**Kick-off: hand-held magnetic separation rack for twelve microtubes**

Molecular biology labs purify nucleic acids and proteins with magnetic beads. Many have no powered instrument and handle tubes one at a time. We want an unpowered rack that treats twelve together.

**Use**
- It takes 1 and 2 ml skirted screw-cap tubes: body 10.4 mm, bore 8.4 mm, length up to 47 mm, collar 13 mm. The neck is 10 mm across and 5 mm long, with an 11 x 1.5 mm round right-hand thread and a 9.4 mm lip.
- Beads of 1 to 4.5 µm should gather within 30 s, in plain view. 200 and 1000 µl pipette tips must reach the liquid.
- For remixing, all twelve tubes leave the field in one move, with 5 N at most, and then stand on the bench by themselves.
- Waste is poured from all twelve at once by turning the rack over. No tube may fall out.

**Limits**
- 160 x 60 mm on the bench and 70 mm high in every working position, so that one hand spans it under a hood.
- 450 g empty.
- It survives a 50 N sideways knock at its lowest point while the tubes stand out of the field.
- 4 to 40 °C, warm soapy water, and brief contact with 70% ethanol when a wash is poured. No autoclaving.

**Business**
- 400 a year, at a making cost of €150 or less.
- We are a small laboratory-ware firm with laser cutting, sheet bending, 3D printing, turning, milling, bonding and polishing. Regular suppliers cover moulding, casting, rubber, springs, magnets, glass and plating.

# The design

## What the bench asks for

The magnets must be close to the tubes for separation and far away for mixing. The tubes must stay open at the top, yet stay in when inverted. Three load cases matter:

- **Lifting:** the force is the loaded tube holder's weight plus whatever keeps it seated.
- **Inverting:** the tubes and their liquid hang from their mounts.
- **Knock:** 50 N sideways at the foot of the standing holder.

## Twelve tubes around one magnet wall

In a single row, twelve 13 mm collars take 156 of the 160 mm, which leaves 4 mm for fingers and structure. I choose two rows of six, one on each side of a central magnet wall. The columns are 19 mm apart, leaving 6 mm between collars.

| Way out of the field | Result |
|---|---|
| Slide the magnet wall out endways | Drags beads past up to five other magnet columns |
| Raise the tubes to an upper stop in the stand | Magnets end 40.5 mm up, tubes hang 42.5 mm, plate is 8 mm: 91 mm high, over the limit |
| **Lift the tube holder off and stand it on its own legs** | One move; each working position stays under 70 mm |

The rack is therefore a base with magnets and a holder made of a tube plate and four legs.

## Getting the field into the tube

Each tube faces two NdFeB N42 discs, 10 x 5 mm, at heights of 18.5 and 35.5 mm. The lower disc serves small fills in the long tube. The short tube's liquid starts about 28 mm up, so the upper disc serves that one.

Discs sit 3.5 mm deep in both faces of a 12 mm wall, leaving a 5 mm web. They stand 1.5 mm proud. With the rows 27 mm apart, the gap to the tube is 13.5 − 5.2 − 7.5 = 0.8 mm. Leg play of 0.25 mm and port play of 0.2 mm either way make it 0.35 to 1.25 mm.

On the axis of one disc, B = Br/2 × [(L+z)/√(R²+(L+z)²) − z/√(R²+z²)]. With Br = 1.3 T this gives 0.30 T at the near inside wall (z = 1.8 mm) and 0.03 T at the far one (z = 10.2 mm). That steep fall limits the speed for small beads.

## Holding open tubes upside down

| Mount | Result |
|---|---|
| Drop in from above, with a lid over the collars | Quick to load, but adds a lid and its fastening |
| Rubber grip rings | Twelve more pieces to fit and keep clean |
| **Screw the neck into the plate from below** | Uses the tube's own thread and adds no pieces |

Each port copies a screw cap with a hole in it: 10.4 mm bore, 11.4 mm thread groove, and a flat seat 4.5 mm up. The 5 mm neck leaves the collar 0.5 mm clear, so the lip takes the load. Tightening to 80 N mm gives about 80/(0.25 × 11) = 29 N, or 2 MPa on the 14 mm² lip. The throat above is 8.4 mm, the same as the tube's bore, so port play leaves at most a 0.2 mm step to trap liquid. A 12 mm countersink leads the pipette in.

The price is that tubes can't be capped in the holder, and are changed only with it lifted off.

## Legs that guide, stand and take a knock

The longest tube hangs 42.5 mm below the plate. Legs of 52 mm keep it 9.5 mm off the bench. Their full-diameter shanks are 46 mm long, so they still guide when the tubes clear the base.

A 6.5 mm leg sees 50 × 52 = 2600 N mm at its root, or 98 MPa. Polycarbonate would yield at about 60 MPa; stainless steel 316, which yields at about 205 MPa, carries it, resists the washes and is practically non-magnetic.

The root sits in a socket 7 mm deep. Edge pressure is 50/(6.5 × 7) × (1 + 6 × 55.5/7) = 53 MPa, or about 58 MPa with the glue groove and end chamfer taken off the contact, against roughly 80 MPa for polycarbonate in bearing. A play of 0.03 mm lets a leg lean 0.03/7 × 49.5 = 0.21 mm at the end of its shank.

The bores guide at 7 mm in their top 8 mm, giving 0.25 mm of room each way. Below that they open to 7.5 mm, which raises the holder's free rock at the start of lifting from about 0.6° to 0.9° before it binds. They run right through, so they drain.

## Seated, but easy to lift

Two pairs of 3 x 3 mm magnets draw the plate down onto the base. Each magnet is sunk 0.5 mm, so the pairs work across 1 mm. I estimate 2.2 N in total. That lies between the loaded holder's 1.6 N and the base's 2.6 N, so a straight pull should leave the base on the bench. Both base magnets point the same way up, so the holder docks either way round; a dot marks port 1.

They aren't a latch. For pouring, one hand clamps plate and base together at an end.

## Materials and processes at 400 a year

Moulding tools at an assumed €20,000 would add €50 to each first-year rack, a third of the cost aim. The base's thick sections would also sink. Machining wins.

An aluminium base of the same 169 cm³ would weigh 456 g alone, over the limit. Acrylic gives 199 g, lets light reach the tubes around the discs, and costs less than polycarbonate in a block this thick. The plate meets the poured ethanol and carries stressed sockets, so it gets polycarbonate.

| Piece | Material | Process | What the process asks |
|---|---|---|---|
| Base | Cast acrylic | Milled from one block, annealed, polished | 5.5 mm inside corners; open bays for reaching the magnet pockets |
| Tube plate | Polycarbonate | Milled from sheet, annealed, polished | Flat-bottomed thread groove, milled because a tap can't reach close to the seat |
| Leg, 4 | Stainless steel 316 | Turned, tumbled, passivated | Shank and tip turned in one chucking |
| Magnets, 24 + 4 | Nickel-plated NdFeB | Bought | 0.1 mm on the diameter for glue |

Bonding the base from sheet would save stock, but put glued seams where ethanol may splash and make bore positions depend on assembly. A 2 mm trough under each row gives the long tubes 1.5 mm of clearance; without it they would foul the floor by 0.5 mm.

## Assembly

1. Wash the polished base and plate.
2. Glue twelve discs into one wall face, checking polarity, then twelve into the other so that back-to-back discs attract.
3. Glue the catch magnets into the base, then into the plate so that they attract.
4. Put epoxy in the leg grooves and push the legs to the socket floors.
5. Once the glue has set, dock the holder and check that it slides and sits flat.

The user screws in the tubes.

## Check against the brief

| Target | Verdict |
|---|---|
| Twelve tubes, 1 and 2 ml | Met; check the thread on the chosen tube |
| Beads gathered in 30 s | Missed for small beads. Estimates: 15 s at 4.5 µm, 70 s at 2.8 µm, 4 min at 1 µm; to be tested. Still to be worked out for the top of a 2 ml fill, about 51 mm up, as the discs end at 40.5 mm |
| Beads in view | Seen from the open bay through the tube and its liquid; cloudy samples to be tested |
| Pipette access | Throat matches the tube's bore; reach of short 200 µl tips to be tested, as the plate adds 3.5 mm above the rim |
| Out of the field in one move, 5 N | Estimated 2.2 + 1.6 = 3.8 N; to be tested |
| Stands by itself | Met, tubes 9.5 mm clear |
| Waste poured from all twelve at once | Throats are open; to be tested, as surface tension can hold water in an 8.4 mm bore until the rack is shaken; the buyer must say whether shaking is allowed |
| Tubes stay in when inverted | Held by thread; seal and grip to be tested |
| 160 x 60 x 70 mm | Height met: 61 mm docked, 60 mm standing. Footprint met docked, 144 x 52 mm; missed while the holder stands beside the base, 144 x 104 mm |
| 450 g empty | Met: 199 g acrylic + 70 g discs + about 117 g holder = 386 g |
| 50 N knock | Leg holds by calculation, 98 against 205 MPa; socket needs a thicker end lip, then to be tested |
| 4 to 40 °C | Met: acrylic serves up to about 80 °C |
| Washing and ethanol | Plate suits brief contact; base must be rinsed at once and never soaked, or it crazes. If a splash test crazes it, it must be polycarbonate too, at 203 g. Both plastics bear warm soapy water; glued joints to be tested in it |
| €150 | Not costed; machining, bonding and bought pieces must be priced at 400 a year before release |

Weak spots still open, to be mended before release:

- Lifted off centre, the holder wedges, so it must be gripped in the middle. How far off it may be gripped has to be worked out, and the lands changed if that is too little.
- The worst leg lean leaves only 0.04 mm for errors in hole position. Milled plastic may not hold that, so the legs must be glued in a jig or the 7 mm lands widened.
- The socket's edge may take a small permanent set. Towards the rounded plate end its lip is only 0.75 mm thick at the underside, so the plate must be longer or square-edged there.
- Poured waste can run between the flush mouths. Where carry-over matters, it must be pipetted off until the mouths get raised rims, for which 70 − 61 = 9 mm of height is free.

Two misses have no cheap cure, so I put them to the buyer:

- **Small beads:** 1 µm beads need 240/30 = 8 times the pull, while the 64 g left under the weight limit wouldn't even double the discs. Are 70 s and 4 min acceptable, or must the magnet wall be worked out afresh, at more weight and cost?
- **Bench space:** may base and holder each keep to 160 x 60 mm on their own, as one hand spans either? If not, the lift-off holder has to give way to another layout.

The model below still has the present discs and the lift-off holder. I won't release it until both questions and the one about shaking are answered, since the answers could change the design.

design.py (build123d, millimetres) builds the pieces and their assembly, and ends with product, the parts list, where each made piece names the folder of its shop programs. Its other words: bodies: what moves as one, the first standing still; joins: how the copies of a body hold; joints: a tree, each at 0 in the pose drawn; after: joints that move first; loose: taken away before the rest moves; stops: copies that meet at the end of a range; order: each copy with the way it comes from, and how far; show: about six seconds of the product at work; comes_out: pulls right out; yearly: how many are made in a year; spec: the ratings, loads, sizes and flows of such a product; lead: screwed in along its way.

FILE: design.py
"""Hand-held magnetic separation rack for twelve screw-cap microtubes, with a lift-off holder."""
from build123d import *


# Layout
WIDTH = 52  # of base and plate
COLUMNS, PITCH, ROW_PITCH = 6, 19, 27
LEG_PITCH_X, LEG_PITCH_Y = 128, 40
SCALLOPS, SCALLOP_PITCH, SCALLOP_R, SCALLOP_DEPTH, SCALLOP_BLEND = 4, 22.5, 12, 4, 5  # finger grips
EDGE_BREAK = 0.4
GLUE_PLAY = 0.1  # on the diameter of each magnet's seat

# Base
BASE_L, BASE_H, BASE_CORNER_R = 142, 53, 3
END_T, WALL_T, FLOOR_T = 12.5, 12, 11
BAY_L, BAY_R, BAY_LIP_R = BASE_L - 2 * END_T, 5.5, 1.5  # the open bay on each side of the wall
TROUGH_W, TROUGH_DEPTH = 13.5, 2  # clears the tubes' skirts
BORE_D, BORE_LEAD = 7, 0.5  # the bores go through, so that they drain
LAND_L, RELIEF_D = 8, 7.5  # each bore guides in a short land and is wider below, so that the holder may rock a little

# Magnets: NdFeB N42, magnetised along the axis; back-to-back discs attract, and so do the catches of base and plate
MAGNET_D, MAGNET_T, MAGNET_SEAT = 10, 5, 3.5  # one in each face of the wall
MAGNET_HEIGHTS = (18.5, 35.5)
CATCH_D, CATCH_T, CATCH_SEAT = 3, 3, 3.5  # sunk, so that the two pairs pull 2.2 N: more than the full holder weighs, less than the base
MAGNET_BEVEL = 0.2

# Leg
LEG_D, LEG_L, TIP_D, TIP_L = 6.5, 52, 4.2, 6
SOCKET_DEPTH, SOCKET_R, LEG_LEAD = 7, 0.3, 0.3  # the leg goes down to the socket's floor, whose corner is round
ROOT_D = LEG_D - 0.03  # a close fit, which sets the leg square and takes a knock off the glue
KEY_W, KEY_DEPTH = 1.5, 0.3  # groove that keys the glue

# Skirted screw-cap microtubes
TUBE_D, TUBE_BORE, COLLAR_D, COLLAR_T = 10.4, 8.4, 13, 2.5
NECK_D, NECK_L, LIP_D, LIP_L = 10, 5, 9.4, 1  # neck with a sealing lip
THREAD_D, THREAD_PITCH, BEAD_R, BEAD_TURNS, BEAD_START = 11, 1.5, 0.35, 2, 1.4  # round right-hand cap thread
LONG_TUBE_L, LONG_TUBE_SKIRT = 47, 4.5
SHORT_TUBE_L, SHORT_TUBE_SKIRT = 37, 9
CONE_H, TUBE_FLOOR = 2.5, 0.9
BAND_D, RIB_W, GRIP_L = 11, 1.2, 5.5  # band on the long tube, rib on the short one

# Tube plate
PLATE_L, PLATE_T, PLATE_CORNER_R, PLATE_EDGE_R = 144, 8, 1.5, 1
CAP_PLAY, FLANK_PLAY = 0.4, 0.2  # a port fits the microtube's neck as its screw cap does
PORT_D, GROOVE_D, ENTRY_D, THROAT_D, MOUTH_D = NECK_D + CAP_PLAY, THREAD_D + CAP_PLAY, 11.6, TUBE_BORE, 12
SEAT_Z = NECK_L - 0.5  # the lip seals on this shoulder while the collar is still clear, and the thread stays dry
GROOVE_W, GROOVE_FLARE, GROOVE_END_D = 0.8, 0.09, 6  # a flat-bottomed groove takes the round thread
GROOVE_TOP, GROOVE_TURNS = SEAT_Z - 0.5, 3
MARK_D, MARK_OFFSET = 2, (-9, -3)

# Places
LIFT = 70
PLATE_Z = BASE_H + LIFT
COLUMN_X = [(i - (COLUMNS - 1) / 2) * PITCH for i in range(COLUMNS)]
PORTS = [(x, side * ROW_PITCH / 2) for side in (-1, 1) for x in COLUMN_X]
LEGS = [(i * LEG_PITCH_X / 2, j * LEG_PITCH_Y / 2) for i in (-1, 1) for j in (-1, 1)]
CATCHES = [(i * LEG_PITCH_X / 2, 0) for i in (-1, 1)]
MAGNETS = [(x, z) for z in MAGNET_HEIGHTS for x in COLUMN_X]
MAGNET_Y = WALL_T / 2 - MAGNET_SEAT
MARK_AT = (PORTS[0][0] + MARK_OFFSET[0], PORTS[0][1] + MARK_OFFSET[1])
SHORT_TUBE_AT = (*PORTS[1], PLATE_Z + SEAT_Z)
LONG_TUBE_AT = (*PORTS[3], PLATE_Z + SEAT_Z)
BEAD_ANGLE = 360 * (SEAT_Z - BEAD_START - GROOVE_TOP + FLANK_PLAY / 2) / THREAD_PITCH  # screwed home, the bead bears on the lower flank
UP = (Align.CENTER, Align.CENTER, Align.MIN)


def scalloped_outline(length, corner):
    """Plan of the floor and of the plate."""
    with BuildSketch() as plan:
        RectangleRounded(length, WIDTH, corner)
        with GridLocations(SCALLOP_PITCH, WIDTH + 2 * (SCALLOP_R - SCALLOP_DEPTH), SCALLOPS, 2):
            Circle(SCALLOP_R, mode=Mode.SUBTRACT)
        reach = SCALLOPS * SCALLOP_PITCH / 2
        fillet(plan.vertices().filter_by_position(Axis.X, -reach, reach), SCALLOP_BLEND)
    return plan.sketch


def upright_outline():
    """Plan of the magnet wall with its two end blocks."""
    with BuildSketch() as plan:
        RectangleRounded(BASE_L, WIDTH, BASE_CORNER_R)
        with GridLocations(0, WALL_T + WIDTH, 1, 2):
            RectangleRounded(BAY_L, WIDTH, BAY_R, mode=Mode.SUBTRACT)
        fillet([v for v in plan.vertices() if abs(abs(v.X) - BAY_L / 2) + abs(abs(v.Y) - WIDTH / 2) < 0.01], BAY_LIP_R)
    return plan.sketch


def make_base():
    with BuildPart() as base:
        extrude(scalloped_outline(BASE_L, BASE_CORNER_R), FLOOR_T)
        extrude(upright_outline(), BASE_H)
        chamfer(base.faces().sort_by(Axis.Z)[-1].edges() + base.faces().sort_by(Axis.Z)[0].edges(), EDGE_BREAK)
        with BuildSketch(Plane.XY.offset(FLOOR_T)):
            with GridLocations(0, WALL_T + TROUGH_W, 1, 2):
                RectangleRounded(BAY_L, TROUGH_W, BAY_R)
        extrude(amount=-TROUGH_DEPTH, mode=Mode.SUBTRACT)
        with Locations(Plane.XY.offset(BASE_H)):
            with Locations(*LEGS):
                CounterSinkHole(BORE_D / 2, BORE_D / 2 + BORE_LEAD, counter_sink_angle=90)
            with Locations(*CATCHES):
                Hole((CATCH_D + GLUE_PLAY) / 2, CATCH_SEAT)
        with Locations(*LEGS):
            Cylinder(RELIEF_D / 2, BASE_H - LAND_L, align=UP, mode=Mode.SUBTRACT)
        with Locations(*[(x, y, BASE_H - LAND_L) for x, y in LEGS]):
            Cone(RELIEF_D / 2, 0, 0.3 * RELIEF_D, align=UP, mode=Mode.SUBTRACT)  # the drill's point
        for side in (-1, 1):
            with BuildSketch(Plane.XZ.offset(side * MAGNET_Y)):
                with Locations(*MAGNETS):
                    Circle((MAGNET_D + GLUE_PLAY) / 2)
            extrude(amount=side * MAGNET_SEAT, mode=Mode.SUBTRACT)
    return base.part


def thread_turns(section, top, count):
    """Right-hand turns of a section, the last of which ends on +X at the height top."""
    turn = Solid.sweep(section.face(), Edge.make_helix(THREAD_PITCH, THREAD_PITCH, THREAD_D / 2), is_frenet=True)
    return [Pos(Z=top - n * THREAD_PITCH) * turn for n in range(1, count + 1)]


def port():
    """The hollow of one port: lead-in, thread, seat, throat and mouth."""
    root, crest = GROOVE_W / 2, GROOVE_W / 2 + GROOVE_FLARE
    with BuildSketch(Plane.XZ) as groove:
        Polygon((NECK_D / 2, -crest), (GROOVE_D / 2, -root), (GROOVE_D / 2, root), (NECK_D / 2, crest), align=None)
    with BuildPart() as hollow:
        with BuildSketch(Plane.XZ):
            Polygon((0, 0), (ENTRY_D / 2, 0), (PORT_D / 2, (ENTRY_D - PORT_D) / 2), (PORT_D / 2, SEAT_Z), (THROAT_D / 2, SEAT_Z),
                    (THROAT_D / 2, PLATE_T - (MOUTH_D - THROAT_D) / 2), (MOUTH_D / 2, PLATE_T), (0, PLATE_T), align=None)
        revolve(axis=Axis.Z)
        for turn in thread_turns(groove.sketch, GROOVE_TOP, GROOVE_TURNS):
            add(turn)
        with Locations(((GROOVE_D - GROOVE_END_D) / 2, 0, GROOVE_TOP)):  # the groove's round end
            Cylinder(GROOVE_END_D / 2 - 0.02, GROOVE_W - 0.02)
    return hollow.part


def make_tube_plate():
    ports = [Pos(x, y) * port() for x, y in PORTS]  # each takes the 11 x 1.5 neck of a screw-cap microtube from below
    with BuildPart() as plate:
        extrude(scalloped_outline(PLATE_L, PLATE_CORNER_R), PLATE_T)
        fillet(plate.edges().filter_by(Plane.XY), PLATE_EDGE_R)
        with BuildSketch(Plane.XZ):  # fully rounded ends
            with Locations((0, PLATE_T / 2)):
                SlotOverall(PLATE_L, PLATE_T)
        extrude(amount=WIDTH, both=True, mode=Mode.INTERSECT)
        add(ports, mode=Mode.SUBTRACT)
        with Locations(*LEGS):
            Cylinder(LEG_D / 2, SOCKET_DEPTH, align=UP, mode=Mode.SUBTRACT)
        floors = plate.faces(Select.LAST).filter_by(Plane.XY).filter_by_position(Axis.Z, SOCKET_DEPTH - SOCKET_R, SOCKET_DEPTH + SOCKET_R)
        fillet(floors.edges(), SOCKET_R)
        with Locations((*MARK_AT, PLATE_T - MARK_D / 2)):
            Cone(0, MARK_D / 2, MARK_D / 2, align=UP, mode=Mode.SUBTRACT)
        with Locations(*CATCHES):
            Cylinder((CATCH_D + GLUE_PLAY) / 2, CATCH_SEAT, align=UP, mode=Mode.SUBTRACT)
    return plate.part


def make_leg():
    """The leg leaves the plate at z = 0, tip down."""
    with BuildPart() as leg:
        with BuildSketch(Plane.XZ):
            Polygon((0, -LEG_L), (TIP_D / 2, -LEG_L), (LEG_D / 2, TIP_L - LEG_L),
                    (LEG_D / 2, 0), (ROOT_D / 2, 0), (ROOT_D / 2, SOCKET_DEPTH), (0, SOCKET_DEPTH), align=None)
            with Locations((ROOT_D / 2, SOCKET_DEPTH / 2)):
                Rectangle(2 * KEY_DEPTH, KEY_W, mode=Mode.SUBTRACT)
        revolve(axis=Axis.Z)
        chamfer(leg.edges().filter_by(GeomType.CIRCLE).sort_by(Axis.Z)[-1], LEG_LEAD)
    return leg.part


def magnet(diameter, thickness):
    with BuildPart() as disc:
        Cylinder(diameter / 2, thickness, align=UP)
        chamfer(disc.edges().filter_by(GeomType.CIRCLE), MAGNET_BEVEL)
    return disc.part


def make_separation_magnet():
    return magnet(MAGNET_D, MAGNET_T)


def make_catch_magnet():
    return magnet(CATCH_D, CATCH_T)


def microtube(length, skirt):
    """Screw-cap tube with a conical bottom inside a skirt. The rim is at z = 0."""
    bore, cone = TUBE_BORE / 2, skirt - length
    with BuildSketch(Plane.XZ) as bead, Locations((NECK_D / 2, 0)):
        SlotOverall(THREAD_D - NECK_D, 2 * BEAD_R)
    turns = thread_turns(bead.sketch, -BEAD_START, BEAD_TURNS)
    with BuildPart() as tube:
        with BuildSketch(Plane.XZ):
            Polygon((bore, 0), (bore, cone + TUBE_FLOOR), (0, cone + TUBE_FLOOR - CONE_H), (0, cone - CONE_H),
                    (bore, cone), (bore, -length), (TUBE_D / 2, -length), (TUBE_D / 2, -NECK_L - COLLAR_T),
                    (COLLAR_D / 2, -NECK_L - COLLAR_T), (COLLAR_D / 2, -NECK_L), (NECK_D / 2, -NECK_L),
                    (NECK_D / 2, -LIP_L), (LIP_D / 2, -LIP_L), (LIP_D / 2, 0), align=None)
        revolve(axis=Axis.Z)
        for turn in turns:
            add(turn, rotation=(0, 0, BEAD_ANGLE))
    return tube.part


def make_long_tube():
    with BuildPart() as tube:
        add(microtube(LONG_TUBE_L, LONG_TUBE_SKIRT))
        with BuildSketch(Plane.XY.offset(-NECK_L - COLLAR_T)):
            Circle(BAND_D / 2)
            Circle(TUBE_BORE / 2, mode=Mode.SUBTRACT)
        extrude(amount=-GRIP_L)
    return tube.part


def make_short_tube():
    with BuildPart() as tube:
        add(microtube(SHORT_TUBE_L, SHORT_TUBE_SKIRT))
        with BuildSketch(Plane.XY.offset(-NECK_L - COLLAR_T)):
            with Locations((-TUBE_D / 2, 0)):
                Rectangle(RIB_W, RIB_W)
        extrude(amount=-GRIP_L)
    return tube.part


if __name__ == "__main__":
    leg, disc, catch = make_leg(), make_separation_magnet(), make_catch_magnet()
    assembly = Compound(children=[
        Location((0, 0, 0)) * make_base(),  # Base-1
        *[Location((x, side * MAGNET_Y, z), (-side * 90, 0, 0)) * disc for side in (-1, 1) for x, z in MAGNETS],  # Separation magnet
        *[Location((x, y, BASE_H - CATCH_SEAT)) * catch for x, y in CATCHES],  # Catch magnet
        Location((0, 0, PLATE_Z)) * make_tube_plate(),  # Tube plate-1
        *[Location((x, y, PLATE_Z + CATCH_SEAT - CATCH_T)) * catch for x, y in CATCHES],  # Catch magnet
        *[Location((x, y, PLATE_Z)) * leg for x, y in LEGS],  # Leg
        Location(SHORT_TUBE_AT) * make_short_tube(),  # Short tube-1
        Location(LONG_TUBE_AT) * make_long_tube(),  # Long tube-1
    ])

discs = [f"Separation magnet-{n + 1}" for n in range(2 * len(MAGNETS))]
legs = [f"Leg-{n + 1}" for n in range(len(LEGS))]
base_catches, plate_catches = ["Catch magnet-1", "Catch magnet-2"], ["Catch magnet-3", "Catch magnet-4"]
tube = {"finish": "clear", "material": "PP medical", "prop": True}
unscrewed = -360 * (SEAT_Z - LIP_L) / THREAD_PITCH
plate_grip = [0, -WIDTH / 2, PLATE_Z + PLATE_T / 2]  # in the middle, so that the holder hangs level
base_grip = [SCALLOP_PITCH / 2, SCALLOP_DEPTH - WIDTH / 2, FLOOR_T / 2]
end_grip = [LEG_PITCH_X / 2, 0, PLATE_Z + PLATE_T]
tube_grip = [LONG_TUBE_AT[0], LONG_TUBE_AT[1] - TUBE_D / 2, LONG_TUBE_AT[2] - LONG_TUBE_L / 2]
holder_act = {"joint": "lift", "grip": "Tube plate-1", "at": plate_grip, "hold": "Base-1", "source": "worked",
              "by": [*base_catches, *plate_catches, ["Leg-1", "Base-1"]]}
tube_act = {"joint": "long tube", "grip": "Long tube-1", "at": tube_grip, "hold": "Tube plate-1", "source": "worked",
            "by": [["Long tube-1", "Tube plate-1"]]}
catch_pull = [(0, 3.3), (0.5, 2.6), (1, 2.2), (3, 1.5), (10, 1.2), (LIFT, 1.2)]  # mm above the base, N with the holder's weight

product = {
    "name": "Hand-held magnetic separation rack, 12 tubes",
    "yearly": 400,
    "pieces": {
        "Base": {"folder": "base", "material": "acrylic", "finish": "clear"},
        "Tube plate": {"folder": "tube_plate", "material": "PC", "finish": "clear"},  # tough at the legs, and bears a 70% ethanol wash
        "Leg": {"folder": "leg", "material": "stainless steel 316", "finish": "stainless steel"},
        "Separation magnet": {"bought": f"MAGNET {MAGNET_D}x{MAGNET_T}", "finish": "nickel", "material": "NdFeB", "grams": 2.9},
        "Catch magnet": {"bought": f"MAGNET {CATCH_D}x{CATCH_T}", "finish": "nickel", "material": "NdFeB", "grams": 0.16},
        "Short tube": {"bought": "skirted screw-cap microtube 1 ml", "grams": 1.1, **tube},
        "Long tube": {"bought": "skirted screw-cap microtube 2 ml", "grams": 1.4, **tube},
    },
    "bodies": {
        "base": ["Base-1", *discs, *base_catches],
        "holder": ["Tube plate-1", *legs, *plate_catches],
        "short tube": ["Short tube-1"],
        "long tube": ["Long tube-1"],
    },
    "joins": [*[[copy, "Base-1", "glue"] for copy in discs + base_catches],
              *[[copy, "Tube plate-1", "glue"] for copy in legs + plate_catches]],
    "joints": [
        # At 0 a hand holds the holder clear; the legs guide its last 52 mm, and docked the catch magnets hold it
        {"name": "lift", "type": "slide", "on": "base", "moves": "holder", "at": [*LEGS[0], BASE_H], "axis": [0, 0, 1],
         "range": [-LIFT, 0], "loose": True},
        *[{"name": name, "type": "screw", "on": "holder", "moves": name, "at": at, "axis": [0, 0, 1],
           "pitch": THREAD_PITCH, "range": [unscrewed, 0], "after": {"lift": 0}, "comes_out": True}
          for name, at in (("short tube", SHORT_TUBE_AT), ("long tube", LONG_TUBE_AT))],
    ],
    "stops": [
        {"joint": "lift", "at": -LIFT, "between": ["Tube plate-1", "Base-1"]},
        {"joint": "short tube", "at": 0, "between": ["Short tube-1", "Tube plate-1"]},
        {"joint": "long tube", "at": 0, "between": ["Long tube-1", "Tube plate-1"]},
    ],
    "order": [
        {"put": ["Base-1"]},
        {"put": discs[:len(MAGNETS)], "from": [0, -1, 0], "travel": WIDTH / 2},
        {"put": discs[len(MAGNETS):], "from": [0, 1, 0], "travel": WIDTH / 2},
        {"put": base_catches, "from": [0, 0, 1], "travel": 10},
        {"group": "holder", "steps": [
            {"put": ["Tube plate-1"]},
            {"put": plate_catches, "from": [0, 0, -1], "travel": 10},
            {"put": legs, "from": [0, 0, -1], "travel": 10},
            *[{"put": [copy], "from": [0, 0, -1], "travel": NECK_L, "lead": THREAD_PITCH, "at": at}
              for copy, at in (("Short tube-1", SHORT_TUBE_AT), ("Long tube-1", LONG_TUBE_AT))],
        ]},
        {"put": ["@holder"], "from": [0, 0, 1], "travel": 10},
    ],
    "show": [
        {"move": {"long tube": unscrewed}, "seconds": 1},
        {"move": {"long tube": 0}, "seconds": 1},
        {"move": {"lift": -LIFT}, "seconds": 2},
        {"move": {"lift": -LIFT}, "seconds": 1},
        {"move": {"lift": 0}, "seconds": 1.5},
    ],
    "spec": {
        "size": [PLATE_L, WIDTH, PLATE_Z + PLATE_T],
        "grams": 390,
        "mates": [["Long tube-1", "tube 2"]],  # the ports take this tube's cap thread, which no standard names
        "wetted": ["Short tube-1", "Long tube-1", "Tube plate-1"],
        "meets": ["water", "ethanol"],
        "range_c": [4, 40],
        "loads": [{"on": "Leg-1", "newtons": 50, "way": [0, 1, 0], "at": [*LEGS[0], PLATE_Z - LEG_L]}],  # a knock on a tip
        "acts": [
            {"act": "lift holder off", "from": -LIFT, "to": 0, "curve": [[up - LIFT, n] for up, n in catch_pull], **holder_act},
            {"act": "screw tube in", "from": unscrewed, "to": 0, "curve": [[unscrewed, 2], [-20, 5], [0, 80]], **tube_act},
            {"act": "dock holder", "from": 0, "to": -LIFT, "curve": [[up - LIFT, -n] for up, n in catch_pull[::-1]], **holder_act},
            {"act": "lift rack to pour off", "mate": "waste vessel", "from": 0, "to": 100, "grip": "Base-1", "at": base_grip,
             "by": ["weight"], "curve": [[0, 3.8], [100, 3.8]], "source": "worked"},
            # Thumb on the plate and fingers under the base: the hand, not the catch, keeps the holder docked
            {"act": "turn rack over to pour off", "mate": "waste vessel", "from": 0, "to": 180, "grip": "Tube plate-1", "at": end_grip,
             "hold": "Base-1", "by": ["weight"], "curve": [[0, 3.8], [180, 3.8]], "source": "worked"},
            {"act": "unscrew tube", "from": 0, "to": unscrewed, "curve": [[0, 40], [-20, 5], [unscrewed, 2]], **tube_act},
        ],
    },
}
